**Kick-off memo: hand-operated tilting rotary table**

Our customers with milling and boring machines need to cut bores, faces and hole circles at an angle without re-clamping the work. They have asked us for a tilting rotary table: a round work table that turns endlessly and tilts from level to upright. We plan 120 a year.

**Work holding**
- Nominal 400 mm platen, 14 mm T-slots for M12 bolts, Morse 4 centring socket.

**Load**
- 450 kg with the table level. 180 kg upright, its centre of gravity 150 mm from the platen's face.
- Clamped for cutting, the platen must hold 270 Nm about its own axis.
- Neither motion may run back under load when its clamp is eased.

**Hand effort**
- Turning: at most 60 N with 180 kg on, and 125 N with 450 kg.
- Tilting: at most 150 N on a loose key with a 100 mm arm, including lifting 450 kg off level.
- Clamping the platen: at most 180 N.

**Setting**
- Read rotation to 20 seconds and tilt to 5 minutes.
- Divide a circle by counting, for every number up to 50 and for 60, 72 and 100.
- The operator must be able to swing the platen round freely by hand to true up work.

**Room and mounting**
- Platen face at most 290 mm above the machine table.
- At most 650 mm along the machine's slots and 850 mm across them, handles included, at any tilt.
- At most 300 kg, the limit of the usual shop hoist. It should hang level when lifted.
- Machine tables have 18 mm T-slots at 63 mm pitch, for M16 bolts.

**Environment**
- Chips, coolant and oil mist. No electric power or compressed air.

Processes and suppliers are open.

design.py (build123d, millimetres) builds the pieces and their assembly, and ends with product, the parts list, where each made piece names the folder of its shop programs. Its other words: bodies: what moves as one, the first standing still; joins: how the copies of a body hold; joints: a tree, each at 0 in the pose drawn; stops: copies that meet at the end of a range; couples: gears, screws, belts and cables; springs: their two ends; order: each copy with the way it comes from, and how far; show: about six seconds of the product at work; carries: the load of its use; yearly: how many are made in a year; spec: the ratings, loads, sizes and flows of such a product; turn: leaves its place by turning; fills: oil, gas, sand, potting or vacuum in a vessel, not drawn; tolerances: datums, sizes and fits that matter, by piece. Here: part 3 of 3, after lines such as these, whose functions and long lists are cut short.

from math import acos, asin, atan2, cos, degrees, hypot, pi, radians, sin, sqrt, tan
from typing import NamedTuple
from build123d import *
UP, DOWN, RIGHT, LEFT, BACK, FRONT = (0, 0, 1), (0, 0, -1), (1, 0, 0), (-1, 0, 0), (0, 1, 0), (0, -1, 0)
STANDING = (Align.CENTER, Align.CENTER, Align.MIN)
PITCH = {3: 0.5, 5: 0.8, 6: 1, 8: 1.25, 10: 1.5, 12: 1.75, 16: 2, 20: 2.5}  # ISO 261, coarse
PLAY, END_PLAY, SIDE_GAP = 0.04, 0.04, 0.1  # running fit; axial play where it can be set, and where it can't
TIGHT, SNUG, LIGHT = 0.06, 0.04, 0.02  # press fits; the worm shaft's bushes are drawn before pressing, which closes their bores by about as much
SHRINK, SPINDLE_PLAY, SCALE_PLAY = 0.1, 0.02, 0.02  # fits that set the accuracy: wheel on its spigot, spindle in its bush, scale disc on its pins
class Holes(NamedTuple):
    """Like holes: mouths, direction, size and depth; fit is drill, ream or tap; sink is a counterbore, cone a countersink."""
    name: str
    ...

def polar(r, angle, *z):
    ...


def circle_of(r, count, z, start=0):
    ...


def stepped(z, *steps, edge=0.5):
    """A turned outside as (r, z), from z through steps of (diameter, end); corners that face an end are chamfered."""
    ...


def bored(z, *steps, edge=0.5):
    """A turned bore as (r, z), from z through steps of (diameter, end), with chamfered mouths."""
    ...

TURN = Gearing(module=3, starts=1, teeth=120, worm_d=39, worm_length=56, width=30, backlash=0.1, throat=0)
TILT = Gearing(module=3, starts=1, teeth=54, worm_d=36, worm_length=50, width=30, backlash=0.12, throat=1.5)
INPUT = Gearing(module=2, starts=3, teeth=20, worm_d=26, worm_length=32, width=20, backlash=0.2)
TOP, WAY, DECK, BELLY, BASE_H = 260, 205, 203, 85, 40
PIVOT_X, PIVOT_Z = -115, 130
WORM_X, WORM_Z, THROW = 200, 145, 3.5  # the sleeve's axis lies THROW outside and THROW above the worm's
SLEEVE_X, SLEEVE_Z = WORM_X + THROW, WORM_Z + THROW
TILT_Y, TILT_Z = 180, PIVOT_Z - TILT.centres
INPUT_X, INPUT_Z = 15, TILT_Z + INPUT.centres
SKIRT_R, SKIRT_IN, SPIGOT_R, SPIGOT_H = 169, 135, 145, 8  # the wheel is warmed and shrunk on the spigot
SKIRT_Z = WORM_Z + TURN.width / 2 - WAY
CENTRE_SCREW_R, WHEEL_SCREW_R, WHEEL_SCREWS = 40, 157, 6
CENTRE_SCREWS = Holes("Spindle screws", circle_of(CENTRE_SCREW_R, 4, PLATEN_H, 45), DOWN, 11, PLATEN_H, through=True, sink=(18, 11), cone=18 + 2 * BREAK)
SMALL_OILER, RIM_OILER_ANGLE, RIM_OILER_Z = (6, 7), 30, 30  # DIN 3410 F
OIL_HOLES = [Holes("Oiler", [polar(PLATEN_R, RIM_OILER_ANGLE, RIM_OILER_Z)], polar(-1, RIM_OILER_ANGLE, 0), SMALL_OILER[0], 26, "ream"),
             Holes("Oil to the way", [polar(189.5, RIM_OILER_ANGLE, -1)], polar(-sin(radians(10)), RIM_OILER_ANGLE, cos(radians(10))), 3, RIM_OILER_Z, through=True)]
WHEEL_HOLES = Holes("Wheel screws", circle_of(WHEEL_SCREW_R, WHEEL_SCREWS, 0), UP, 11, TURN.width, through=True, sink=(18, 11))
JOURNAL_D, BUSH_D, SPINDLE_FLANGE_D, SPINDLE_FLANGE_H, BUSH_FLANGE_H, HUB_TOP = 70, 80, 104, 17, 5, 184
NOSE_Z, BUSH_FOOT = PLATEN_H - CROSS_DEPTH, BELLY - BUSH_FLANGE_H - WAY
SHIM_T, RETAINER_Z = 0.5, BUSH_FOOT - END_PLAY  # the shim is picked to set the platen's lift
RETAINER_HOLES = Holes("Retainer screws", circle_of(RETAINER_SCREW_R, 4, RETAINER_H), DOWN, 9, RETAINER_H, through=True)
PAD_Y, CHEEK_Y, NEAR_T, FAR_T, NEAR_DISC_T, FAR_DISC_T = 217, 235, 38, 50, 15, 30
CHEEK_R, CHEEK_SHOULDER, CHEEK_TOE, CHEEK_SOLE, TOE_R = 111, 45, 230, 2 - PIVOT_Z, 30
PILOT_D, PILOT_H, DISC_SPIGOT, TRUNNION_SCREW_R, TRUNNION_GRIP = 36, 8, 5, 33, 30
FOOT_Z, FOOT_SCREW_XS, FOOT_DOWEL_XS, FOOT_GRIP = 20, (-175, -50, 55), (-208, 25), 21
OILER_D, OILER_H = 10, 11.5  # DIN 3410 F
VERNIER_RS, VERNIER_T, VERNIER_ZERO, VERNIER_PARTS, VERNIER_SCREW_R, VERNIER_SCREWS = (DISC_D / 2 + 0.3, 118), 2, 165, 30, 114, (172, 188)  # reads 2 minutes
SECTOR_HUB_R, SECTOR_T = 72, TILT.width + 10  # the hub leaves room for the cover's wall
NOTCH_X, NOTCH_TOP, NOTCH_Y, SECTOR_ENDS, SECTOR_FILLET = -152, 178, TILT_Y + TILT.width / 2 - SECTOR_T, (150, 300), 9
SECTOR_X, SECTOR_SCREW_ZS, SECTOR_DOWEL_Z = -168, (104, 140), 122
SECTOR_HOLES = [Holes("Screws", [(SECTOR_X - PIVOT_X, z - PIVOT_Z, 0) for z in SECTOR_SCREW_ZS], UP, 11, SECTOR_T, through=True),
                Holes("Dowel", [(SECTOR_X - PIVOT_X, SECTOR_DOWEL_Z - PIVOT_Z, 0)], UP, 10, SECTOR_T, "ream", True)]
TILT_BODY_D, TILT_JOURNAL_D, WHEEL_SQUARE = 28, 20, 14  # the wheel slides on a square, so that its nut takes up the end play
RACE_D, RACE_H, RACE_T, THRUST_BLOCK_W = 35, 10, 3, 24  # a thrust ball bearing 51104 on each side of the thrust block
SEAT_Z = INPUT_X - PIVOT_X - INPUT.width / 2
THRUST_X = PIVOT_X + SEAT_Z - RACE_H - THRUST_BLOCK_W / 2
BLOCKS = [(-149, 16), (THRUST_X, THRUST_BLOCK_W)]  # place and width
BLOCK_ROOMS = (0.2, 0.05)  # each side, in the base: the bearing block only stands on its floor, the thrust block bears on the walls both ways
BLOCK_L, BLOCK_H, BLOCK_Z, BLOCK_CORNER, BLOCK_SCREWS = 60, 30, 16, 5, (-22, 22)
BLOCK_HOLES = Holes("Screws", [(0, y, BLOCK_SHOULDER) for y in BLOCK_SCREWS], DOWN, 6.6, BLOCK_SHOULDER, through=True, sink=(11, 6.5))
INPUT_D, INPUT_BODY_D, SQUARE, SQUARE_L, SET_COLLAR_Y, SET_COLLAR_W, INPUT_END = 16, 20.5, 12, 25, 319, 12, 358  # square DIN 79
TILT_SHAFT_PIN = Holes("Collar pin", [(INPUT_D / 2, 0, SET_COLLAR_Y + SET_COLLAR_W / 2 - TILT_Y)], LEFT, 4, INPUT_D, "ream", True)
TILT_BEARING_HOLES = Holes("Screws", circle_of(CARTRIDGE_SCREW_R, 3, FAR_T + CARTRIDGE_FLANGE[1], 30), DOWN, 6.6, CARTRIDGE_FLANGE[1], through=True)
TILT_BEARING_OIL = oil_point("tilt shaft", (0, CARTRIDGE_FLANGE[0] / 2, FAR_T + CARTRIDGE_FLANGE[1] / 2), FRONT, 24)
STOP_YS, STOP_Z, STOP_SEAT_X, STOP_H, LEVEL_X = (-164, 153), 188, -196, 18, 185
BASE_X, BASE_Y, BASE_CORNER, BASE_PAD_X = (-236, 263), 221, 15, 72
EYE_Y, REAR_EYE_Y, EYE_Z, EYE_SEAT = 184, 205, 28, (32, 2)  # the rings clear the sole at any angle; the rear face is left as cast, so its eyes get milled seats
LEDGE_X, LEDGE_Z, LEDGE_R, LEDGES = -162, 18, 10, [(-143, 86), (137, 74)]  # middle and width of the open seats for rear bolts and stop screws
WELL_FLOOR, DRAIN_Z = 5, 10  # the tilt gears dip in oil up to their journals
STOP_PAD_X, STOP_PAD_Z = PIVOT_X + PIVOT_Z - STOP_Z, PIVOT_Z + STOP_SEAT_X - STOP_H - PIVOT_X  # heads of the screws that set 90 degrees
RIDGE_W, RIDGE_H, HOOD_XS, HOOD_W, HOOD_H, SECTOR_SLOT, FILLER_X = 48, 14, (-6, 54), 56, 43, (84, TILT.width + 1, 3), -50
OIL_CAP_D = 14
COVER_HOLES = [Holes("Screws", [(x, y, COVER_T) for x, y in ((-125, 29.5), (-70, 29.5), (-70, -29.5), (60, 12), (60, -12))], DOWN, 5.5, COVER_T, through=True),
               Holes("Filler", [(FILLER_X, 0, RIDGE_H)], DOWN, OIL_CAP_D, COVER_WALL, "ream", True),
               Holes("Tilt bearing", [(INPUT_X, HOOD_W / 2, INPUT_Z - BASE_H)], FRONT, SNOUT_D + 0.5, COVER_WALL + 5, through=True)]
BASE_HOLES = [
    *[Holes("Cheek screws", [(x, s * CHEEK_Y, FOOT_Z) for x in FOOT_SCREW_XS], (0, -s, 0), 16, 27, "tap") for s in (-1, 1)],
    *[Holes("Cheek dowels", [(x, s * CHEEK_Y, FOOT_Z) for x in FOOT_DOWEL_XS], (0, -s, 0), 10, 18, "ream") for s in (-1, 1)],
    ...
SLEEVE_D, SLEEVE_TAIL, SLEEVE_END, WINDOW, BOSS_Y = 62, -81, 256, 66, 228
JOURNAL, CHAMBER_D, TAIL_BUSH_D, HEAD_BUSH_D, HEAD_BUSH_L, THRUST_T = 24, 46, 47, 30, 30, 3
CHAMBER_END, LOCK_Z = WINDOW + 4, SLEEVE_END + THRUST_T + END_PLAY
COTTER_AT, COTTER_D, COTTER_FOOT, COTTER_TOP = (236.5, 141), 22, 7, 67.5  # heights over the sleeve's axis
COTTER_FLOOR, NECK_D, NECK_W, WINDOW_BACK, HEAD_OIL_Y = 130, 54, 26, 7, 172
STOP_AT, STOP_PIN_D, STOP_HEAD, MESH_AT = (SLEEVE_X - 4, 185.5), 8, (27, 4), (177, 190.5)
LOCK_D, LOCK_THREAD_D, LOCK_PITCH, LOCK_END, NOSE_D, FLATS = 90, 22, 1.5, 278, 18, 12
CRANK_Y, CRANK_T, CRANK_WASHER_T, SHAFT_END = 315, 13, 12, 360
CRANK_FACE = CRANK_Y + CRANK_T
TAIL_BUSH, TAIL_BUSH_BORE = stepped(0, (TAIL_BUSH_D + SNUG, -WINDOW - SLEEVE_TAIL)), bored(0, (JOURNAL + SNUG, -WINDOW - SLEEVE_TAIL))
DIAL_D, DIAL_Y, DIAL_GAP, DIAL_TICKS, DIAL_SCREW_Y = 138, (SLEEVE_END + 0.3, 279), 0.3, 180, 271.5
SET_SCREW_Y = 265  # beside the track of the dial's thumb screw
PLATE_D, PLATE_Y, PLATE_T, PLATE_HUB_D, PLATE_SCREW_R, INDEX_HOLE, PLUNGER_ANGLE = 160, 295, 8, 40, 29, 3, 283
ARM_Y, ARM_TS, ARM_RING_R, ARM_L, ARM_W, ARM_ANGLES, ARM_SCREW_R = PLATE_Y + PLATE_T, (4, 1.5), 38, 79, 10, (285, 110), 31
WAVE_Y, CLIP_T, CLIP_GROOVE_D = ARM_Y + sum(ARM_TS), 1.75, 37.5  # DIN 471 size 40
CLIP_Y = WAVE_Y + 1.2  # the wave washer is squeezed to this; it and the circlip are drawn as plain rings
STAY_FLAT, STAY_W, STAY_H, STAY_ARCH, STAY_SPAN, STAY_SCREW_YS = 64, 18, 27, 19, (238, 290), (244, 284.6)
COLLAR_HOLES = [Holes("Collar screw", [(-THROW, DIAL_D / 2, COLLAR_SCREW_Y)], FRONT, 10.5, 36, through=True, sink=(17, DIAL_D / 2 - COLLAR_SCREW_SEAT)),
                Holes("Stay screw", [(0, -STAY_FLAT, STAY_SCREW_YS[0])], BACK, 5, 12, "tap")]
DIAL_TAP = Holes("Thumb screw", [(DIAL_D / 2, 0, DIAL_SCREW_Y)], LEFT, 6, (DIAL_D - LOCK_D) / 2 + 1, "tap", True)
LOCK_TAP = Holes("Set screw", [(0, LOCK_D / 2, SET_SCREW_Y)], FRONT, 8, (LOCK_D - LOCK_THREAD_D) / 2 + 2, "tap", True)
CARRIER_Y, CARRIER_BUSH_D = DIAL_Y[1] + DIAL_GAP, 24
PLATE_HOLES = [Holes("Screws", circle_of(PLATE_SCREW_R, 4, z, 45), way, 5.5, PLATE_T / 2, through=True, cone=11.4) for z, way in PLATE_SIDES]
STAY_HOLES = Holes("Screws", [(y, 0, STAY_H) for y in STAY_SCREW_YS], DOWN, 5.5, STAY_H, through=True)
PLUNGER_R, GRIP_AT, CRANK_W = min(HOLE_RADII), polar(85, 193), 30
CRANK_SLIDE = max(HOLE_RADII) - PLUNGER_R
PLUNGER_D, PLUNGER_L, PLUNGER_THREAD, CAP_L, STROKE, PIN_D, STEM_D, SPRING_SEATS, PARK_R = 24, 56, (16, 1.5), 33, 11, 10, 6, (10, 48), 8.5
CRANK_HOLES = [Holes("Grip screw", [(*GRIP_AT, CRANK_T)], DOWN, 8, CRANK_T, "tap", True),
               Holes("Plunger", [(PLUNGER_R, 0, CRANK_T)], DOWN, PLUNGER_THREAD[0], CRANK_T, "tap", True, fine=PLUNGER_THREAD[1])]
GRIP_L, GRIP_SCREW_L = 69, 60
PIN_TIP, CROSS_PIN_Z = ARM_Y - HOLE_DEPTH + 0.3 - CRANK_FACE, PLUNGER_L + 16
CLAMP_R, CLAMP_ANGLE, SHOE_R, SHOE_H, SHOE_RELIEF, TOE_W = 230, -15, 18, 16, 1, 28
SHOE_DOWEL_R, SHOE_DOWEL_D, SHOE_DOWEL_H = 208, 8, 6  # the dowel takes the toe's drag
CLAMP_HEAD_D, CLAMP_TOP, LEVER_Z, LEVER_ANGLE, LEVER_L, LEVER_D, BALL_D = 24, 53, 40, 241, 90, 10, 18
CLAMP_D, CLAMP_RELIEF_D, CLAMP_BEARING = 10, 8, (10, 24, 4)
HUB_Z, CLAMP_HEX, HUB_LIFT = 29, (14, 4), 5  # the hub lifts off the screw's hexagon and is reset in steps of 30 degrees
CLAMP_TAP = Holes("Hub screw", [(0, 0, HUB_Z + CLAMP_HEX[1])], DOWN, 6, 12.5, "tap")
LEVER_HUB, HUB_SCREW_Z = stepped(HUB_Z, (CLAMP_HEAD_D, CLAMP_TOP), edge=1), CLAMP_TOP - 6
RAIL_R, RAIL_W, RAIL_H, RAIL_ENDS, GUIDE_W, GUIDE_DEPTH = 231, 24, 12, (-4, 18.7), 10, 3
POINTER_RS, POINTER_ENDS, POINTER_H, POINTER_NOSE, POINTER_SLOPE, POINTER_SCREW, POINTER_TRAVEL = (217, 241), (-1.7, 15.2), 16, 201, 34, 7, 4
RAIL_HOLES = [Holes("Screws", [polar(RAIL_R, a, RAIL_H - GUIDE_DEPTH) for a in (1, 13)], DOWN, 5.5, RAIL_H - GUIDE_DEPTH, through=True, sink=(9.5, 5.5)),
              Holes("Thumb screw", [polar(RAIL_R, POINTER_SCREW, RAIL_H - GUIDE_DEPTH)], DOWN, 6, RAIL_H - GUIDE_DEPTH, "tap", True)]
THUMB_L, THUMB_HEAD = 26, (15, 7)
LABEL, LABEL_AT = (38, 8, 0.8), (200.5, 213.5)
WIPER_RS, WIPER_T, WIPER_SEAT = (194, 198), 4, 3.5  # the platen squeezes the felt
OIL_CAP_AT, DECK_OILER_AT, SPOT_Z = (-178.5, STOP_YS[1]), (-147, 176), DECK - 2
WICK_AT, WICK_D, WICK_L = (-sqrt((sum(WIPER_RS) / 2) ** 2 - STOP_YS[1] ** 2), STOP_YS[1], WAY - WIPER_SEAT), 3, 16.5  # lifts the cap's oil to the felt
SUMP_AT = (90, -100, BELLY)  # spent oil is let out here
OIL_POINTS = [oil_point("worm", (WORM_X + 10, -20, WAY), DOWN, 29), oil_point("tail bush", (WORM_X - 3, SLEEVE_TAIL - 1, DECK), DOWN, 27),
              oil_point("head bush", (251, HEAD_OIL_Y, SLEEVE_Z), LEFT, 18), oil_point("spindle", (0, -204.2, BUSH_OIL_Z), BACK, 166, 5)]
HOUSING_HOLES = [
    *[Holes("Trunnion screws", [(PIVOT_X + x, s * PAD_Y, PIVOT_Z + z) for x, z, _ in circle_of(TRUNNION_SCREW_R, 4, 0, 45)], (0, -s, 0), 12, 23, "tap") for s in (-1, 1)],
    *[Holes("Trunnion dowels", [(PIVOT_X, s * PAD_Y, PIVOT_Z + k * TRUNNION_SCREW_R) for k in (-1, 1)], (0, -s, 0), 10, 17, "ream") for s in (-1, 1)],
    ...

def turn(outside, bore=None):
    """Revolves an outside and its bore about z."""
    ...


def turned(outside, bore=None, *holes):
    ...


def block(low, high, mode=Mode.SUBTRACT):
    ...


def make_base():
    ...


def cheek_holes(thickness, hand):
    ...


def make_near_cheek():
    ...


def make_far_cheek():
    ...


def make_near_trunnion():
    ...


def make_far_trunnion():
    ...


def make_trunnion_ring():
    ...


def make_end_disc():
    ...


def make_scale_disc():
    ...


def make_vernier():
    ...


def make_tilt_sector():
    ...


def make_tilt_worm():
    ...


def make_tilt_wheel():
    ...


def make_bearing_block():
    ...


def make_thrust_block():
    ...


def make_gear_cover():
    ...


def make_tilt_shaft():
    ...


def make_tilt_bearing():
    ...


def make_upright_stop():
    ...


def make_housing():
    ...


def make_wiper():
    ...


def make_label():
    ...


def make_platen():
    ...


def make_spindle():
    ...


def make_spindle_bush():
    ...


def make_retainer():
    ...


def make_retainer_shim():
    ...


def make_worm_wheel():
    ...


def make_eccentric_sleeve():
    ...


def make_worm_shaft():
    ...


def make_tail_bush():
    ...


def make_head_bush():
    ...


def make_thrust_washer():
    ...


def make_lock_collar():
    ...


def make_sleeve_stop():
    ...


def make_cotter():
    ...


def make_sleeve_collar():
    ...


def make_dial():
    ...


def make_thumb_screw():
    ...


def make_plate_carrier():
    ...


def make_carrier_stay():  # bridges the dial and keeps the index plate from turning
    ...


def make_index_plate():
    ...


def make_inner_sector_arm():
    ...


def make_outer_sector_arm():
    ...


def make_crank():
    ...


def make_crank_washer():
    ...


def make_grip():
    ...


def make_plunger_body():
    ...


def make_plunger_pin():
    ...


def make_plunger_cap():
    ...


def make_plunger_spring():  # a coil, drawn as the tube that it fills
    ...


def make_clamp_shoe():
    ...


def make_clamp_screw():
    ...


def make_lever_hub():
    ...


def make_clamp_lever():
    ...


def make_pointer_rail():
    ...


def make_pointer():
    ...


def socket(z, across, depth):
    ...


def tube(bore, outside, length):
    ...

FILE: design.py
def headed(d, length, head, height):
    turn([(d / 2 - 0.5, -length), (d / 2, 0.5 - length), (d / 2, 0), (head / 2, 0), (head / 2, 0.9 * height), (head / 2 - 0.1 * height, height)])


def cap_screw(d, length):  # ISO 4762
    head, key = {3: (5.5, 2.5), 5: (8.5, 4), 6: (10, 5), 8: (13, 6), 10: (16, 8), 12: (18, 10), 16: (24, 14)}[d]
    with BuildPart() as screw:
        headed(d, length, head, d)
        socket(d, key, 0.55 * d)
    return screw.part


def slotted_screw(d, length, head, height):  # ISO 1207, ISO 1580
    with BuildPart() as screw:
        headed(d, length, head, height)
        block((-head, -d / 8, 0.6 * height), (head, d / 8, height))
    return screw.part


def socket_screw(outside, across, depth):
    with BuildPart() as screw:
        turn(outside)
        socket(outside[-1][1], across, depth)
    return screw.part


def set_screw(length):  # ISO 4026 M8
    return socket_screw(stepped(-length, (8, 0), edge=0.6), 4, 4)


def hexagon(d, across, height, length=0):
    """A bolt of that length, or a nut."""
    with BuildPart() as piece:
        with BuildSketch():
            RegularPolygon(across / 2, 6, major_radius=False)
        extrude(amount=height)
        if length:
            turn(stepped(-length, (d, 1), edge=0.6))
        else:
            Hole(d / 2)
    return piece.part


def dowel(d, length):  # ISO 2338
    return turned(stepped(0, (d, length), edge=d / 10))


def make_eyebolt():  # swivelling, M12; drawn in one piece, with its ring turned flat
    with BuildPart() as bolt:
        turn([(5, -20.5), (6, -19.5), (6, 0), (15, 0), (15, 4), (9, 10)])
        with Locations((0, 0, 27.5)):
            Torus(21, 6, rotation=(90, 0, 0))
    return bolt.part


def make_oiler(d=OILER_D, height=OILER_H):
    with BuildPart() as oiler:
        turn(stepped(-height, (d + LIGHT * d / OILER_D, 0)))
        Cylinder(d / 4, 0.3 * d, mode=Mode.SUBTRACT)
        with Locations((0, 0, -0.22 * d)):
            Sphere(0.22 * d)
    return oiler.part


def at(origin, z=UP, x=None):
    return Plane(origin, x_dir=x, z_dir=z).location


def seats(holes):
    """Where the screw heads bear in a group of clearance holes."""
    return [at(Vector(p) + Vector(holes.along) * (holes.sink[1] if holes.sink else 0), -Vector(holes.along)) for p in holes.places]


TABLE = Pos(Z=WAY)
NEAR, FAR = at((PIVOT_X, 0, PIVOT_Z), FRONT, RIGHT), at((PIVOT_X, 0, PIVOT_Z), BACK, LEFT)
SIDES = ((NEAR, NEAR_T, NEAR_DISC_T, 1), (FAR, FAR_T, FAR_DISC_T, -1))
SECTOR = NEAR * Pos(Z=-NOTCH_Y - SECTOR_T)
TILTER = at((PIVOT_X, TILT_Y, TILT_Z), RIGHT, DOWN)
RACES = [at((THRUST_X + s * THRUST_BLOCK_W / 2, TILT_Y, TILT_Z), (s, 0, 0)) for s in (-1, 1)]
COVER = Pos(0, TILT_Y, BASE_H)
SQUARE_SHAFT = at((INPUT_X, TILT_Y, INPUT_Z), BACK, DOWN) * Rot(Z=360 / INPUT.starts)
CARTRIDGE = at((INPUT_X, CHEEK_Y, INPUT_Z), BACK, LEFT)
WORM = at((WORM_X, 0, WORM_Z), BACK, LEFT)
STAY = at((WORM_X, 0, WORM_Z - STAY_FLAT), DOWN, BACK)
ARM_LOCK = WORM * Rot(Z=ARM_ANGLES[0]) * Pos(0, ARM_SCREW_R, WAVE_Y)
CRANK = WORM * Pos(Z=CRANK_FACE) * Rot(Z=PLUNGER_ANGLE)
PLUNGER, HANDLE = CRANK * Pos(PLUNGER_R, 0), CRANK * Pos(*GRIP_AT)
CLAMP = Pos(polar(CLAMP_R, CLAMP_ANGLE, WAY)) * Rot(Z=LEVER_ANGLE)
POINTER_KNOB = Pos(polar(RAIL_R, POINTER_SCREW, WAY + RAIL_H + POINTER_H))

if __name__ == "__main__":
    ring, upright_stop, thumb_screw = make_trunnion_ring(), make_upright_stop(), make_thumb_screw()
    eyebolt, oiler, small_oiler = make_eyebolt(), make_oiler(), make_oiler(*SMALL_OILER)
    oil_cap, plug = turned(stepped(-8, (OIL_CAP_D + LIGHT, 0), (19, 3))), socket_screw(stepped(-8, (10, 0)), 5, 4)
    assembly = Compound(children=[
        Location() * make_base(),  # Base-1
        NEAR * Pos(Z=CHEEK_Y) * make_near_cheek(),  # Near cheek-1
        FAR * Pos(Z=CHEEK_Y) * make_far_cheek(),  # Far cheek-1
        *[side * Pos(Z=CHEEK_Y) * p * cap_screw(16, 45) for side, t, _, hand in SIDES for p in seats(cheek_holes(t, hand)[0])],  # Cheek screw
        *[at((x, s * (CHEEK_Y - 16), FOOT_Z), (0, s, 0)) * dowel(10, 40) for s in (-1, 1) for x in FOOT_DOWEL_XS],  # Cheek dowel
        *[side * at((0, CHEEK_R, CHEEK_Y + t / 2), BACK) * oiler for side, t, *_ in SIDES],  # Oiler
        Pos(*DECK_OILER_AT, DECK) * oiler,  # Oiler-3
        *[at((x, s * y, EYE_Z), way, BACK) * eyebolt for x, y, way in ((BASE_X[1], EYE_Y, RIGHT), (BASE_X[0] + EYE_SEAT[1], REAR_EYE_Y, LEFT)) for s in (-1, 1)],  # Eyebolt
        Pos(LEVEL_X, 0, BELLY - 10) * hexagon(16, 24, 10, 60),  # Level stop-1
        Pos(LEVEL_X, 0, BASE_H) * hexagon(16, 24, 14.8),  # Level nut-1
        *[Pos(STOP_PAD_X, y, STOP_PAD_Z - 6.4) * hexagon(10, 16, 6.4, 20) for y in STOP_YS],  # Stop screw
        *[Pos(STOP_PAD_X, y, LEDGE_Z) * hexagon(10, 16, 5) for y in STOP_YS],  # Stop nut
        at((BASE_X[0] + 1, TILT_Y, DRAIN_Z), LEFT) * plug,  # Drain plug-1
        Pos(BLOCKS[0][0], TILT_Y, BLOCK_Z) * make_bearing_block(),  # Bearing block-1
        Pos(THRUST_X, TILT_Y, BLOCK_Z) * make_thrust_block(),  # Thrust block-1
        *[Pos(x, TILT_Y, BLOCK_Z) * p * cap_screw(6, 25) for x, _ in BLOCKS for p in seats(BLOCK_HOLES)],  # Block screw
        *[p * tube(TILT_JOURNAL_D + 1, RACE_D, RACE_T) for p in RACES],  # Thrust race
        *[p * Pos(Z=RACE_T) * tube(TILT_JOURNAL_D, RACE_D, RACE_H - RACE_T) for p in RACES],  # Thrust bearing
        COVER * make_gear_cover(),  # Gear cover-1
        *[COVER * p * cap_screw(5, 12) for p in seats(COVER_HOLES[0])],  # Cover screw
        COVER * Pos(FILLER_X, 0, RIDGE_H) * oil_cap,  # Oil cap-2
        TILTER * make_tilt_worm(),  # Tilt worm-1
        TILTER * Pos(Z=SEAT_Z) * make_tilt_wheel(),  # Tilt wheel-1
        TILTER * Pos(Z=SEAT_Z + INPUT.width) * tube(13, 24, 2.5),  # Wheel washer-1
        TILTER * Pos(Z=SEAT_Z + INPUT.width + 2.5) * hexagon(12, 18, 14.4),  # Wheel nut-1
        SQUARE_SHAFT * make_tilt_shaft(),  # Tilt shaft-1
        SQUARE_SHAFT * Pos(Z=SET_COLLAR_Y - TILT_Y) * turned(stepped(0, (28, SET_COLLAR_W)), bored(0, (INPUT_D, SET_COLLAR_W)), Holes("Pin", [(14, 0, SET_COLLAR_W / 2)], LEFT, 4, 28)),  # Set collar-1
        SQUARE_SHAFT * at((14, 0, TILT_SHAFT_PIN.places[0][2]), LEFT) * dowel(4, 28),  # Collar pin-1
        CARTRIDGE * make_tilt_bearing(),  # Tilt bearing-1
        *[CARTRIDGE * p * cap_screw(6, 25) for p in seats(TILT_BEARING_HOLES)],  # Bearing screw
        CARTRIDGE * seats(TILT_BEARING_OIL[0])[0] * small_oiler,  # Small oiler-1
        *[seats(seat)[0] * small_oiler for seat, _ in OIL_POINTS],  # Small oiler
        FAR * Pos(Z=CHEEK_Y + FAR_T) * make_vernier(),  # Vernier-1
        *[FAR * Pos(polar(VERNIER_SCREW_R, a, CHEEK_Y + FAR_T + VERNIER_T)) * cap_screw(3, 8) for a in VERNIER_SCREWS],  # Vernier screw
        Location() * make_housing(),  # Housing-1
        NEAR * Pos(Z=PAD_Y) * make_near_trunnion(),  # Near trunnion-1
        FAR * Pos(Z=PAD_Y) * make_far_trunnion(),  # Far trunnion-1
        *[side * Pos(Z=PAD_Y) * ring for side in (NEAR, FAR)],  # Trunnion ring
        *[side * Pos(p) * cap_screw(12, 50) for side in (NEAR, FAR) for p in circle_of(TRUNNION_SCREW_R, 4, PAD_Y + TRUNNION_GRIP, 45)],  # Trunnion screw
        *[side * Pos(p) * dowel(10, 30) for side, t, *_ in SIDES for z in (PAD_Y - 15, CHEEK_Y + t - 25) for p in circle_of(TRUNNION_SCREW_R, 2, z, 90)],  # Trunnion dowel
        NEAR * Pos(Z=CHEEK_Y + NEAR_T) * make_end_disc(),  # End disc-1
        FAR * Pos(Z=CHEEK_Y + FAR_T) * make_scale_disc(),  # Scale disc-1
        *[side * Pos(Z=CHEEK_Y + t + disc) * tube(21, 37, 3) for side, t, disc, _ in SIDES],  # Lock washer
        NEAR * Pos(Z=CHEEK_Y + NEAR_T + NEAR_DISC_T + 3) * hexagon(20, 30, 12.5, 50),  # Near lock bolt-1
        FAR * Pos(Z=CHEEK_Y + FAR_T + FAR_DISC_T + 3) * hexagon(20, 30, 12.5, 65),  # Far lock bolt-1
        SECTOR * make_tilt_sector(),  # Tilt sector-1
        *[SECTOR * p * cap_screw(10, 60) for p in seats(SECTOR_HOLES[0])],  # Sector screw
        at((SECTOR_X, NOTCH_Y - 20, SECTOR_DOWEL_Z), BACK) * dowel(10, 50),  # Sector dowel-1
        *[at((STOP_SEAT_X, y, STOP_Z), LEFT) * upright_stop for y in STOP_YS],  # Upright stop
        Pos(*OIL_CAP_AT, DECK - 2) * oil_cap,  # Oil cap-1
        at(WICK_AT, DOWN) * Cylinder(WICK_D / 2, WICK_L, align=STANDING),  # Wick-1
        at(SUMP_AT, DOWN) * plug,  # Drain plug-2
        Pos(*LABEL_AT, DECK) * make_label(),  # Label-1
        TABLE * Pos(Z=-WIPER_SEAT) * make_wiper(),  # Wiper-1
        TABLE * Rot(Z=-90) * make_spindle_bush(),  # Spindle bush-1
        TABLE * make_platen(),  # Platen-1
        TABLE * seats(OIL_HOLES[0])[0] * small_oiler,  # Rim oiler-1
        TABLE * make_spindle(),  # Spindle-1
        *[TABLE * p * cap_screw(10, 60) for p in seats(CENTRE_SCREWS)],  # Centre screw
        Pos(Z=WORM_Z - TURN.width / 2) * make_worm_wheel(),  # Worm wheel-1
        *[Pos(Z=WORM_Z - TURN.width / 2) * p * cap_screw(10, 35) for p in seats(WHEEL_HOLES)],  # Wheel screw
        TABLE * Pos(Z=RETAINER_Z) * make_retainer_shim(),  # Retainer shim-1
        at((0, 0, WAY + RETAINER_Z), DOWN, RIGHT) * make_retainer(),  # Retainer-1
        *[at((0, 0, WAY + RETAINER_Z), DOWN, RIGHT) * p * cap_screw(8, 25) for p in seats(RETAINER_HOLES)],  # Retainer screw
        WORM * Pos(-THROW, THROW) * make_eccentric_sleeve(),  # Eccentric sleeve-1
        WORM * Pos(Z=SLEEVE_TAIL) * make_tail_bush(),  # Tail bush-1
        WORM * Pos(Z=SLEEVE_END) * make_head_bush(),  # Head bush-1
        WORM * Pos(Z=CHAMBER_END - THRUST_T) * make_thrust_washer(),  # Thrust washer-1
        WORM * make_worm_shaft(),  # Worm shaft-1
        WORM * make_lock_collar(),  # Lock collar-1
        WORM * at((0, LOCK_THREAD_D / 2 + 20, SET_SCREW_Y), BACK) * socket_screw(stepped(-20, (5, -18.5), (8, 0), edge=0.3), 4, 4),  # Collar set screw-1
        Pos(*STOP_AT, SPOT_Z) * make_sleeve_stop(),  # Sleeve stop-1
        Pos(*MESH_AT, SLEEVE_Z + 40) * set_screw(40),  # Mesh screw-1
        Pos(*MESH_AT, SLEEVE_Z + 50) * set_screw(10),  # Mesh lock screw-1
        Pos(*COTTER_AT, SLEEVE_Z) * make_cotter(),  # Cotter-1
        Pos(*COTTER_AT, SLEEVE_Z + COTTER_TOP) * cap_screw(10, 100),  # Cotter screw-1
        WORM * make_sleeve_collar(),  # Sleeve collar-1
        WORM * seats(COLLAR_HOLES[0])[0] * Rot(Z=-35) * slotted_screw(10, 40, 16, 6),  # Collar screw-1
        WORM * make_dial(),  # Dial-1
        WORM * at((LOCK_D / 2 - PLAY / 2 + THUMB_L, 0, DIAL_SCREW_Y), RIGHT) * thumb_screw,  # Thumb screw-1
        WORM * make_plate_carrier(),  # Plate carrier-1
        WORM * Pos(Z=CARRIER_Y + 2) * tube(NOSE_D + SNUG, CARRIER_BUSH_D + SNUG, 28),  # Carrier bush-1
        STAY * make_carrier_stay(),  # Carrier stay-1
        *[STAY * p * cap_screw(5, 35) for p in seats(STAY_HOLES)],  # Stay screw
        WORM * Pos(Z=PLATE_Y) * make_index_plate(),  # Index plate-1
        *[WORM * Pos(Z=PLATE_Y - 0.1) * p * socket_screw([(2.5, -16), (2.5, -3.1), (5.6, 0)], 3, 2.2) for p in seats(PLATE_HOLES[0])],  # Plate screw
        WORM * Pos(Z=ARM_Y) * Rot(Z=ARM_ANGLES[0]) * make_inner_sector_arm(),  # Inner sector arm-1
        WORM * Pos(Z=ARM_Y + ARM_TS[0]) * Rot(Z=ARM_ANGLES[1]) * make_outer_sector_arm(),  # Outer sector arm-1
        ARM_LOCK * slotted_screw(3, 5, 5.6, 1.8),  # Arm screw-1
        WORM * Pos(Z=WAVE_Y) * tube(40.5, 51, CLIP_Y - WAVE_Y),  # Wave washer-1
        WORM * Pos(Z=CLIP_Y) * tube(CLIP_GROOVE_D, 47, CLIP_T),  # Circlip-1
        CRANK * Pos(Z=-CRANK_T) * make_crank(),  # Crank-1
        CRANK * make_crank_washer(),  # Crank washer-1
        CRANK * Pos(Z=CRANK_WASHER_T) * hexagon(12, 18, 10.8),  # Crank nut-1
        HANDLE * make_grip(),  # Grip-1
        HANDLE * socket_screw(stepped(-13, (8, 0), (10, GRIP_SCREW_L), (16, GRIP_SCREW_L + 7), edge=0.2), 5, 4),  # Grip screw-1
        PLUNGER * make_plunger_body(),  # Plunger body-1
        PLUNGER * make_plunger_pin(),  # Plunger pin-1
        PLUNGER * Pos(Z=SPRING_SEATS[0]) * make_plunger_spring(),  # Plunger spring-1
        PLUNGER * make_plunger_cap(),  # Plunger cap-1
        PLUNGER * at((0, 12, CROSS_PIN_Z), FRONT) * dowel(2.5, 24),  # Cross pin-1
        PLUNGER * Pos(PARK_R, 0, PLUNGER_L - 10) * dowel(3, 20),  # Park pin-1
        TABLE * Rot(Z=CLAMP_ANGLE) * make_clamp_shoe(),  # Clamp shoe-1
        CLAMP * Pos(Z=SHOE_H) * tube(*CLAMP_BEARING),  # Clamp bearing-1
        CLAMP * make_clamp_screw(),  # Clamp screw-1
        CLAMP * make_lever_hub(),  # Lever hub-1
        CLAMP * at((0, 0, LEVER_Z), RIGHT, UP) * make_clamp_lever(),  # Clamp lever-1
        CLAMP * Pos(Z=HUB_SCREW_Z) * cap_screw(6, 25),  # Hub screw-1
        TABLE * at(polar(SHOE_DOWEL_R, CLAMP_ANGLE, SHOE_DOWEL_H), DOWN) * dowel(SHOE_DOWEL_D, 20),  # Shoe dowel-1
        TABLE * make_pointer_rail(),  # Pointer rail-1
        *[TABLE * p * cap_screw(5, 12) for p in seats(RAIL_HOLES[0])],  # Rail screw
        TABLE * Pos(Z=RAIL_H) * make_pointer(),  # Pointer-1
        POINTER_KNOB * thumb_screw,  # Thumb screw-2
    ])


def copies(name, *numbers):
    return [f"{name}-{n}" for n in numbers]


def firsts(*names):
    return [f"{name}-1" for name in names]


def put(what, way, travel, **more):
    return {"put": [what] if isinstance(what, str) else what, "from": way, "travel": travel, **more}


def thread(d, start, end, pitch=None, male=True):
    return {"male": male, "d": d, "pitch": pitch or PITCH[d], "from": [0, 0, start], "to": [0, 0, end]}


def tapped(*groups):
    return [{"male": False, "d": h.d, "pitch": h.pitch, "from": Vector(p) + Vector(h.along) * (h.sink[1] if h.sink else 0), "to": Vector(p) + Vector(h.along) * h.depth}
            for h in groups if h.fit == "tap" for p in h.places]


def held(*seats):
    """Bands of round seats on a piece's axis, each as (diameter, z, band)."""
    return {"features": [{"at": [0, 0, z], "d": d, "size": band} for d, z, band in seats]}


def joint(name, kind, on, place, **more):
    return {"name": name, "type": kind, "on": on, "moves": name, "at": place.position, "axis": place.z_axis.direction, **more}


GREEN, BLACK, BRIGHT = "#86a470 paint", "blackened steel", "steel"
IRON, C45, FREE_CUTTING, NITRIDING, BRONZE = "cast iron GJL-300", "steel C45", "free-cutting steel 11SMnPb30", "nitriding steel 31CrMoV9", "bronze CuSn12"
ALLOY = "alloy steel 42CrMo4"  # bar as sold, quenched and tempered
MADE = {
    (IRON, GREEN): ["Housing", "Near cheek", "Far cheek"],
    (IRON, "cast iron"): ["Base", "Tilt bearing"],
    (IRON, BRIGHT): ["Platen"],
    ("bronze CuAl10", "bronze"): ["Tilt sector", "Tilt wheel", "Worm wheel"],
    (C45, GREEN): ["Near trunnion", "Far trunnion"],
    (C45, BRIGHT): ["Trunnion ring", "Retainer", "Eccentric sleeve", "Lock collar", "Index plate", "Crank", "Upright stop"],
    (C45, "chrome"): ["Scale disc", "Dial", "Plate carrier", "Clamp lever", "Lever hub"],
    (ALLOY, "chrome"): ["Clamp screw"],
    (ALLOY, BLACK): ["Clamp shoe"],
    (C45, BLACK): ["End disc", "Sleeve collar", "Sleeve stop", "Cotter", "Pointer rail", "Pointer", "Carrier stay"],
    (FREE_CUTTING, BLACK): ["Plunger body", "Plunger cap", "Crank washer"],
    (FREE_CUTTING, "nickel"): ["Thumb screw"],
    (NITRIDING, BRIGHT): ["Spindle", "Worm shaft", "Tilt worm", "Tilt shaft", "Plunger pin"],
    (BRONZE, "bronze"): ["Bearing block", "Thrust block", "Spindle bush", "Tail bush", "Head bush", "Thrust washer"],
    ("stainless steel 304", BRIGHT): ["Inner sector arm", "Outer sector arm", "Retainer shim", "Vernier"],
    ("spring steel", BRIGHT): ["Plunger spring"],
    ("acetal (POM)", "black plastic"): ["Grip"],
    ("aluminium 5052-H32", "black paint"): ["Label"],
    ("felt", "grey felt"): ["Wiper"],
    ("aluminium 6061-T6", GREEN): ["Gear cover"],
}
BOUGHT = {
    "Cheek screw": "ISO4762 M16x45", "Cheek dowel": "ISO2338 10x40", "Oiler": "press-in ball oiler DIN 3410 F 10", "Eyebolt": "swivelling eyebolt M12, rated 400 kg for side pull",
    "Level stop": "ISO4017 M16x60", "Level nut": "ISO4032 M16", "Block screw": "ISO4762 M6x25", "Wheel nut": "ISO7040 M12",
    "Wheel washer": "ISO7089 M12", "Crank nut": "ISO4032 M12", "Set collar": "set collar DIN 705 B 16", "Collar pin": "ISO2338 4x28",
    "Bearing screw": "ISO4762 M6x25", "Trunnion screw": "ISO4762 M12x50", "Trunnion dowel": "ISO2338 10x30", "Lock washer": "ISO7089 M20",
    "Near lock bolt": "ISO4017 M20x50", "Far lock bolt": "ISO4017 M20x65", "Sector screw": "ISO4762 M10x60", "Sector dowel": "ISO2338 10x50",
    "Oil cap": "press-in oil hole cover 14", "Centre screw": "ISO4762 M10x60", "Wheel screw": "ISO4762 M10x35", "Retainer screw": "ISO4762 M8x25",
    "Collar set screw": "set screw with brass pad GN 913.5 M8x20", "Mesh screw": "ISO4026 M8x40", "Mesh lock screw": "ISO4026 M8x10", "Cotter screw": "ISO4762 M10x100",
    "Collar screw": "slotted cheese head screw ISO 1207 M10x40", "Carrier bush": "sintered bronze bush 18x24x28", "Stay screw": "ISO4762 M5x35",
    "Plate screw": "ISO10642 M5x16", "Arm screw": "slotted pan head screw ISO 1580 M3x5", "Wave washer": "wave spring washer 40.5x51x0.5, free height 2",
    "Circlip": "circlip DIN 471 40x1.75", "Grip screw": "shoulder screw ISO 7379 10x60 M8", "Cross pin": "ISO2338 2.5x24", "Park pin": "ISO2338 3x20",
    "Rail screw": "ISO4762 M5x12", "Rim oiler": "press-in ball oiler DIN 3410 F 6", "Clamp bearing": "needle thrust bearing AXK 1024 with two washers AS 1024, 10x24x4",
    "Small oiler": "press-in ball oiler DIN 3410 F 6", "Drain plug": "taper screw plug DIN 906 M10x1", "Wick": "felt wick cord 3", "Cover screw": "ISO4762 M5x12",
    "Thrust bearing": "thrust ball bearing 51104, 20x35x10", "Thrust race": "thrust ball bearing 51104, 20x35x10", "Stop screw": "ISO4017 M10x20", "Stop nut": "ISO4035 M10",
    "Vernier screw": "ISO4762 M3x8", "Hub screw": "ISO4762 M6x25", "Shoe dowel": "ISO2338 8x20",
}
DETAILS = {
    "Base": {"threads": tapped(*BASE_HOLES)},
    "Housing": {"threads": tapped(*HOUSING_HOLES)},
    "Upright stop": {"threads": [thread(8, -2, -11)]},
    "Sleeve stop": {"threads": [thread(12, -3, -20)]},
    "Clamp screw": {"threads": [thread(CLAMP_D, 6, -18), *tapped(CLAMP_TAP)]},
    "Thumb screw": {"threads": [thread(6, -1.5, -THUMB_L)]},
    "Dial": {"threads": tapped(DIAL_TAP)},
    "Pointer rail": {"threads": tapped(*RAIL_HOLES)},
    "Worm shaft": {"threads": [thread(LOCK_THREAD_D, SLEEVE_END + 3, LOCK_END, LOCK_PITCH), thread(12, CRANK_FACE + 2, SHAFT_END)]},
    "Lock collar": {"threads": [thread(LOCK_THREAD_D, LOCK_Z, LOCK_END, LOCK_PITCH, False), *tapped(LOCK_TAP)]},
    "Crank": {"threads": tapped(*CRANK_HOLES)},
    "Plunger body": {"threads": [thread(PLUNGER_THREAD[0], -2.5, -CRANK_T, PLUNGER_THREAD[1])]},
    "Eyebolt": {"threads": [thread(12, 0, -20.5)], "finish": "zinc steel"},
    "Drain plug": {"threads": [thread(10, 0, -8, 1)]},
    "Collar set screw": {"threads": [thread(8, 0, -18.5)]},
    "Wick": {"material": "felt", "finish": "grey felt"},
    "Collar screw": {"threads": [thread(10, 0, -40)], "finish": BRIGHT},
    "Arm screw": {"threads": [thread(3, 0, -5)]},
    "Grip screw": {"threads": [thread(8, 0, -13)]},
    "Carrier bush": {"material": "sintered bronze", "finish": "bronze"},
    **{name: {"finish": BLACK} for name in ("Centre screw", "Set collar", "Crank nut", "Mesh lock screw")},
}
PIECES = {name: {"folder": name.lower().replace(" ", "_"), "material": material, "finish": finish} for (material, finish), names in MADE.items() for name in names}
PIECES |= {name: {"bought": standard} if standard.startswith("ISO") else {"bought": standard, "material": "steel", "finish": BRIGHT} for name, standard in BOUGHT.items()}
UNLOCKED, FREED = {"near lock": 60, "far lock": 60}, {"plunger": STROKE, "platen clamp": 60}
ARM_SWING = [ARM_ANGLES[0] - ARM_ANGLES[1] - opening for opening in (180, 0)]
TILT_RATIO = TILT.teeth * INPUT.teeth / INPUT.starts

product = {
    "name": "Tilting rotary table 400",
    "yearly": 120,
    "pieces": {name: piece | DETAILS.get(name, {}) for name, piece in PIECES.items()},

    "bodies": {
        "frame": ["Base-1"],
        "tilt shaft": firsts("Tilt shaft", "Set collar", "Collar pin"),
        "tilt worm": [*firsts("Tilt worm", "Tilt wheel", "Wheel washer", "Wheel nut"), *copies("Thrust bearing", 1, 2)],
        "tilt": [*firsts("Housing", "Near trunnion", "Far trunnion", "End disc", "Scale disc", "Tilt sector", "Sector dowel", "Oil cap", "Label", "Wiper", "Spindle bush",
                         "Sleeve stop", "Mesh screw", "Mesh lock screw", "Cotter", "Clamp shoe", "Clamp bearing", "Pointer rail"), "Oiler-3", *copies("Trunnion screw", *range(1, 9)),
                 "Wick-1", "Shoe dowel-1", "Drain plug-2", *copies("Small oiler", 2, 3, 4, 5),
                 *copies("Trunnion dowel", *range(1, 9)), *[c for name in ("Trunnion ring", "Lock washer", "Sector screw", "Upright stop", "Rail screw") for c in copies(name, 1, 2)]],
        "near lock": ["Near lock bolt-1"],
        "far lock": ["Far lock bolt-1"],
        "platen": [*firsts("Platen", "Spindle", "Worm wheel", "Retainer shim", "Retainer", "Rim oiler"), *copies("Centre screw", 1, 2, 3, 4), *copies("Retainer screw", 1, 2, 3, 4),
                   *copies("Wheel screw", *range(1, WHEEL_SCREWS + 1))],
        "eccentric": [*firsts("Eccentric sleeve", "Tail bush", "Head bush", "Sleeve collar", "Collar screw", "Plate carrier", "Carrier bush", "Carrier stay",
                              "Index plate", "Wave washer", "Circlip"), *copies("Stay screw", 1, 2), *copies("Plate screw", 1, 2, 3, 4)],
        "sleeve clamp": ["Cotter screw-1"],
        "crank": firsts("Worm shaft", "Thrust washer", "Lock collar", "Collar set screw", "Crank washer"),
        "crank nut": ["Crank nut-1"],
        "crank arm": firsts("Crank", "Grip screw", "Plunger body", "Plunger spring"),
        "dial": ["Dial-1"],
        "dial screw": ["Thumb screw-1"],
        "sector arms": ["Inner sector arm-1"],
        "outer arm": ["Outer sector arm-1"],
        "arm screw": ["Arm screw-1"],
        "grip": ["Grip-1"],
        "plunger": firsts("Plunger pin", "Plunger cap", "Cross pin", "Park pin"),
        "platen clamp": ["Clamp screw-1"],
        "hub screw": ["Hub screw-1"],
        "lever": firsts("Lever hub", "Clamp lever"),
        "pointer": ["Pointer-1"],
        "pointer screw": ["Thumb screw-2"],
    },
    "joins": [
        *[[c, "Base-1", "press"] for c in copies("Cheek dowel", 1, 2, 3, 4)],
        *[[c, "Near trunnion-1", "press"] for c in ("Trunnion ring-1", *copies("Trunnion dowel", 1, 2, 3, 4))],
        *[[c, "Far trunnion-1", "press"] for c in ("Trunnion ring-2", *copies("Trunnion dowel", 5, 6, 7, 8))],
        *[[c, "Housing-1", "press"] for c in ("Spindle bush-1", "Sector dowel-1", "Oil cap-1", "Oiler-3", "Shoe dowel-1", *copies("Small oiler", 2, 3, 4, 5))],
        *[[c, "Eccentric sleeve-1", "press"] for c in firsts("Tail bush", "Head bush")],
        *[[c, "Plunger cap-1", "press"] for c in firsts("Cross pin", "Park pin")],
        ["Oiler-1", "Near cheek-1", "press"], ["Oiler-2", "Far cheek-1", "press"], ["Rim oiler-1", "Platen-1", "press"], ["Collar pin-1", "Tilt shaft-1", "press"],
        ["Carrier bush-1", "Plate carrier-1", "press"], ["Circlip-1", "Plate carrier-1", "snap"], ["Label-1", "Housing-1", "glue"],
        ["Worm wheel-1", "Platen-1", "press"], ["Small oiler-1", "Tilt bearing-1", "press"], ["Oil cap-2", "Gear cover-1", "press"],
    ],
    "joints": [  # the range of each clamp screw and nut is what eases it; turned further, it comes off
        joint("tilt", "hinge", "frame", NEAR, range=[0, 90], after=UNLOCKED, holds_by=["End disc-1", "Near cheek-1"]),  # the scale disc clamps the far cheek too
        joint("tilt worm", "hinge", "frame", at(TILTER.position, LEFT)),
        joint("tilt shaft", "hinge", "frame", at(CARTRIDGE.position, FRONT), range=[0, 90 * TILT_RATIO], after=UNLOCKED),
        joint("near lock", "screw", "tilt", NEAR * Pos(Z=CHEEK_Y + NEAR_T), pitch=PITCH[20], range=[0, 180]),
        joint("far lock", "screw", "tilt", FAR * Pos(Z=CHEEK_Y + FAR_T), pitch=PITCH[20], range=[0, 180]),
        joint("platen", "hinge", "tilt", TABLE, holds_by=["Clamp shoe-1", "Platen-1"]),
        joint("platen clamp", "screw", "tilt", CLAMP, pitch=PITCH[CLAMP_D], range=[0, 120]),  # drawn tight; it is free 25 degrees back
        joint("hub screw", "screw", "platen clamp", CLAMP * Pos(Z=HUB_Z), pitch=PITCH[6], range=[0, 360 * HUB_LIFT / PITCH[6]]),
        joint("lever", "turn-slide", "platen clamp", CLAMP * Pos(Z=HUB_Z), range={"slide": [0, HUB_LIFT], "turn": [0, 90]},
              after={"hub screw": 360 * HUB_LIFT / PITCH[6], "lever.slide": HUB_LIFT}, holds_by=["Hub screw-1", "Lever hub-1"]),
        joint("sleeve clamp", "screw", "tilt", Pos(*COTTER_AT, COTTER_FLOOR), pitch=PITCH[10], range=[0, 180]),
        joint("eccentric", "hinge", "tilt", at((SLEEVE_X, COTTER_AT[1], SLEEVE_Z), FRONT), range=[0, 90], after={"sleeve clamp": 180, "platen clamp": FREED["platen clamp"]}, holds_by=["Cotter-1", "Eccentric sleeve-1"]),
        joint("crank", "hinge", "eccentric", WORM, range=[0, 360 * TURN.teeth], after=FREED, holds_by=["Plunger pin-1", "Index plate-1"]),
        joint("crank nut", "screw", "crank", CRANK * Pos(Z=CRANK_WASHER_T), pitch=PITCH[12], range=[0, 180]),
        joint("crank arm", "slide", "crank", CRANK * Rot(Y=90), range=[-1, CRANK_SLIDE + 1], after={"crank nut": 90, "plunger": STROKE}, holds_by=["Crank washer-1", "Crank-1"]),
        joint("plunger", "slide", "crank arm", PLUNGER, range=[0, STROKE]),  # pulled right out, it also turns, and parks on its pin
        joint("grip", "hinge", "crank arm", HANDLE),
        joint("dial", "hinge", "crank", WORM * Pos(Z=DIAL_SCREW_Y), after={"dial screw": 180}, holds_by=["Thumb screw-1", "Lock collar-1"]),
        joint("dial screw", "screw", "dial", WORM * at(DIAL_TAP.places[0], RIGHT), pitch=PITCH[6], range=[0, 180]),
        joint("sector arms", "hinge", "eccentric", WORM * Pos(Z=ARM_Y), after={"plunger": STROKE}, holds_by=["Wave washer-1", "Outer sector arm-1"]),
        joint("outer arm", "hinge", "sector arms", WORM * Pos(Z=WAVE_Y), range=ARM_SWING, after={"arm screw": 180, "plunger": STROKE}, holds_by=["Arm screw-1", "Outer sector arm-1"]),
        joint("arm screw", "screw", "sector arms", ARM_LOCK, pitch=PITCH[3], range=[0, 180]),
        joint("pointer", "hinge", "tilt", TABLE, range=[-POINTER_TRAVEL, POINTER_TRAVEL], after={"pointer screw": 90}, holds_by=["Thumb screw-2", "Pointer-1"]),
        joint("pointer screw", "screw", "tilt", POINTER_KNOB, pitch=PITCH[6], range=[0, 180]),
    ],
    "stops": [
        {"joint": "tilt", "at": 0, "between": ["Housing-1", "Level stop-1"]},
        {"joint": "tilt", "at": 90, "between": ["Upright stop-1", "Stop screw-1"]},  # the second stop screw is set to land with the first
        {"joint": "eccentric", "at": 0, "between": ["Eccentric sleeve-1", "Mesh screw-1"]},
        {"joint": "eccentric", "at": 90, "between": ["Eccentric sleeve-1", "Sleeve stop-1"]},
        {"joint": "plunger", "at": 0, "between": ["Plunger cap-1", "Plunger body-1"]},
        {"joint": "plunger", "at": STROKE, "between": ["Plunger pin-1", "Plunger body-1"]},
        *[{"joint": "crank arm", "at": end, "between": ["Crank-1", "Worm shaft-1"]} for end in (-1, CRANK_SLIDE + 1)],
        *[{"joint": "outer arm", "at": end, "between": ["Outer sector arm-1", "Arm screw-1"]} for end in ARM_SWING],
        *[{"joint": "pointer", "at": s * POINTER_TRAVEL, "between": ["Pointer-1", "Thumb screw-2"]} for s in (-1, 1)],
    ],
    "couples": [
        {"follows": "platen", "drive": "crank", "ratio": -1 / TURN.teeth, "between": ["Worm wheel-1", "Worm shaft-1"]},  # with the eccentric at 90 the platen turns freely
        {"follows": "tilt worm", "drive": "tilt shaft", "ratio": INPUT.starts / INPUT.teeth, "starts": INPUT.starts, "between": ["Tilt wheel-1", "Tilt shaft-1"]},
        {"follows": "tilt", "drive": "tilt worm", "ratio": 1 / TILT.teeth, "between": ["Tilt sector-1", "Tilt worm-1"]},
    ],
    "springs": [{"copy": "Plunger spring-1", "from": ["plunger", (PLUNGER * Pos(Z=SPRING_SEATS[0])).position], "to": ["crank arm", (PLUNGER * Pos(Z=SPRING_SEATS[1])).position]}],
    "order": [
        {"put": ["Base-1"]}, put("Level nut-1", UP, 20), put("Level stop-1", UP, 60), put(copies("Eyebolt", 1, 2), RIGHT, 40), put(copies("Eyebolt", 3, 4), LEFT, 40),
        put(copies("Stop nut", 1, 2), UP, 30), put(copies("Stop screw", 1, 2), UP, 40), put("Drain plug-1", LEFT, 20),
        {"group": "tilt drive", "steps": [
            {"put": ["Tilt worm-1"]}, put("Bearing block-1", LEFT, 40), put(firsts("Thrust bearing", "Thrust race"), RIGHT, 90), put("Thrust block-1", RIGHT, 80),
            put(["Thrust bearing-2", "Thrust race-2"], RIGHT, 60), put("Tilt wheel-1", RIGHT, 50), put("Wheel washer-1", RIGHT, 30), put("Wheel nut-1", RIGHT, 30)]},
        put("@tilt drive", UP, 60), put(copies("Block screw", 1, 2, 3, 4), UP, 50),
        put("Gear cover-1", UP, 30), put(["Oil cap-2", *copies("Cover screw", 1, 2, 3, 4, 5)], UP, 60),
        {"group": "housing", "steps": [
            {"put": ["Housing-1"]}, put("Spindle bush-1", DOWN, 120), put("Drain plug-2", DOWN, 20), put("Wick-1", UP, 30),
            put(["Wiper-1", "Oiler-3", "Oil cap-1", "Label-1", "Shoe dowel-1", *copies("Small oiler", 2, 3)], UP, 30), put("Small oiler-4", RIGHT, 20), put("Small oiler-5", FRONT, 20),
            put(copies("Upright stop", 1, 2), LEFT, 30),
            put("Tilt sector-1", BACK, 80), put(["Sector dowel-1", *copies("Sector screw", 1, 2)], BACK, 90),
            put("Near trunnion-1", FRONT, 30), put(["Trunnion ring-1", *copies("Trunnion dowel", 1, 2), *copies("Trunnion screw", 1, 2, 3, 4)], FRONT, 90),
            put("Far trunnion-1", BACK, 30), put(["Trunnion ring-2", *copies("Trunnion dowel", 5, 6), *copies("Trunnion screw", 5, 6, 7, 8)], BACK, 90),
            put(copies("Trunnion dowel", 3, 4), FRONT, 40), put(copies("Trunnion dowel", 7, 8), BACK, 40),
            {"group": "worm", "steps": [
                {"put": ["Eccentric sleeve-1"]}, put("Head bush-1", BACK, 40), put("Thrust washer-1", FRONT, 160), put("Worm shaft-1", FRONT, 450),
                put("Tail bush-1", FRONT, 30)]},
            put("@worm", BACK, 320), put(firsts("Sleeve stop", "Mesh screw", "Cotter"), UP, 70), put(firsts("Mesh lock screw", "Cotter screw"), UP, 110),
            {"group": "platen", "steps": [
                {"put": ["Platen-1"]}, put("Rim oiler-1", polar(1, RIM_OILER_ANGLE, 0), 20), put("Spindle-1", DOWN, 110), put(copies("Centre screw", 1, 2, 3, 4), UP, 80),
                put("Worm wheel-1", DOWN, 100), put(copies("Wheel screw", *range(1, WHEEL_SCREWS + 1)), DOWN, 60)]},
            put("@platen", UP, 140, lead=TURN.teeth * TURN.pitch / tan(radians(TURN.helix)), at=TABLE.position),  # it turns a little as its teeth slide into the worm
            put("Retainer shim-1", DOWN, 20), put("Retainer-1", DOWN, 30), put(copies("Retainer screw", 1, 2, 3, 4), DOWN, 40)]},
        put("@housing", UP, 120),
        put("Near cheek-1", FRONT, 70), put("Far cheek-1", BACK, 80), put(copies("Oiler", 1, 2), UP, 20),
        put([*copies("Cheek dowel", 1, 2), *copies("Cheek screw", 1, 2, 3), "End disc-1"], FRONT, 80), put("Lock washer-1", FRONT, 20), put("Near lock bolt-1", FRONT, 70),
        put([*copies("Cheek dowel", 3, 4), *copies("Cheek screw", 4, 5, 6), "Scale disc-1"], BACK, 90), put("Lock washer-2", BACK, 20), put("Far lock bolt-1", BACK, 80),
        put("Vernier-1", BACK, 40), put(copies("Vernier screw", 1, 2), BACK, 40),
        put("Tilt shaft-1", BACK, 140, lead=INPUT.lead, at=CARTRIDGE.position), put("Tilt bearing-1", BACK, 130), put(copies("Bearing screw", 1, 2, 3), BACK, 30),
        put("Small oiler-1", UP, 20), put("Set collar-1", BACK, 50), put("Collar pin-1", SQUARE_SHAFT.x_axis.direction, 30),
        put("Sleeve collar-1", BACK, 140), put("Collar screw-1", UP, 50), put("Lock collar-1", BACK, 110), put("Collar set screw-1", UP, 40),
        put("Dial-1", BACK, 110), put("Thumb screw-1", LEFT, 30),
        {"group": "index head", "steps": [
            {"put": ["Plate carrier-1"]}, put(firsts("Carrier bush", "Index plate"), BACK, 40), put(copies("Plate screw", 1, 2, 3, 4), BACK, 30),
            *[put(c, BACK, 20) for c in firsts("Inner sector arm", "Outer sector arm", "Arm screw", "Wave washer", "Circlip")]]},
        put("@index head", BACK, 90), put("Carrier stay-1", DOWN, 20), put(copies("Stay screw", 1, 2), DOWN, 35),
        {"group": "crank", "steps": [
            {"put": ["Crank-1"]}, put("Plunger body-1", BACK, 20), put("Plunger spring-1", FRONT, 70), put("Plunger pin-1", FRONT, 100),
            {"group": "cap", "steps": [{"put": ["Plunger cap-1"]}, put("Park pin-1", FRONT, 20)]},
            put("@cap", BACK, 30), put("Cross pin-1", PLUNGER.y_axis.direction, 30), put("Grip-1", BACK, 20), put("Grip screw-1", BACK, 90)]},
        put("@crank", BACK, 70), put("Crank washer-1", BACK, 40), put("Crank nut-1", BACK, 30),
        put("Clamp shoe-1", polar(1, CLAMP_ANGLE, 0), 70), put("Clamp bearing-1", UP, 50), put("Clamp screw-1", UP, 50),
        put("Lever hub-1", UP, 30), put("Clamp lever-1", polar(1, LEVER_ANGLE, 0), 30), put("Hub screw-1", UP, 40),
        put("Pointer rail-1", UP, 60), put(copies("Rail screw", 1, 2), UP, 60), put("Pointer-1", UP, 60), put("Thumb screw-2", UP, 60),
    ],
    "show": [
        {"move": FREED | UNLOCKED, "seconds": 0.7},
        {"move": {"crank": 3600}, "seconds": 2.5, "steady": True},
        {"move": {"plunger": 0, "platen clamp": 0}, "seconds": 0.5},
        {"move": {"tilt shaft": 75 * TILT_RATIO}, "seconds": 2.5},
    ],
    "tolerances": {  # dowel holes are reamed through both pieces, once these are aligned and screwed tight; the steps of each piece list that reaming
        "together": [["Base", "Near cheek"], ["Base", "Far cheek"], ["Housing", "Near trunnion"], ["Housing", "Far trunnion"],
                     ["Far trunnion", "Scale disc"]],  # the disc's holes are then opened until it slides
        "Scale disc": {"features": [{"at": p, "size": "JS5"} for p in circle_of(TRUNNION_SCREW_R, 2, 0, 90)]},
        "Platen": held((2 * SPIGOT_R + SHRINK, SKIRT_Z - SPIGOT_H / 2, "js6")),
        "Worm wheel": held((2 * SPIGOT_R, TURN.width / 2, "H7")),
        "Spindle": held((JOURNAL_D - SPINDLE_PLAY, BUSH_FOOT / 2, "h5")),
        "Spindle bush": held((JOURNAL_D, BUSH_FOOT / 2, "H5"), (BUSH_D + TIGHT, BUSH_FOOT / 2, "js6")),
        "Tail bush": held((TAIL_BUSH_D + SNUG, TAIL_BUSH[-1][1] / 2, "js6")),
        "Head bush": held((HEAD_BUSH_D + SNUG, -HEAD_BUSH_L / 2, "js6")),
        "Base": {"features": [{"at": [THRUST_X + s * (THRUST_BLOCK_W / 2 + BLOCK_ROOMS[1]), TILT_Y + BLOCK_SCREWS[1], TILT_Z], "place": 0.02} for s in (-1, 1)]},
        "Thrust block": {"features": [{"at": [s * THRUST_BLOCK_W / 2, BLOCK_SCREWS[1], TILT_Z - BLOCK_Z], "place": 0.02} for s in (-1, 1)]},
    },
    "carries": [{"on": ["Platen-1"], "newtons": 5000}],
    "fills": [{"in": "Base-1", "of": "mineral oil", "litres": 0.09}],
    "spec": {
        "size": [606, 720, TOP], "grams": 263000,
        "mates": [["Platen-1", "T-slot 14"], ["Spindle-1", "MT4 socket"]],
        "work": [{"drive": "crank", "by": "hand", "out": "platen", "travel": 360},
                 {"drive": "tilt shaft", "by": "hand", "out": "tilt", "travel": 90}],  # through a loose crank key on the square
        "loads": [{"on": "Platen-1", "newtons": 5000, "way": DOWN, "at": [0, 0, TOP]}, {"joint": "platen", "newton_metres": 300}, {"joint": "tilt", "newton_metres": 780}],
    },
}
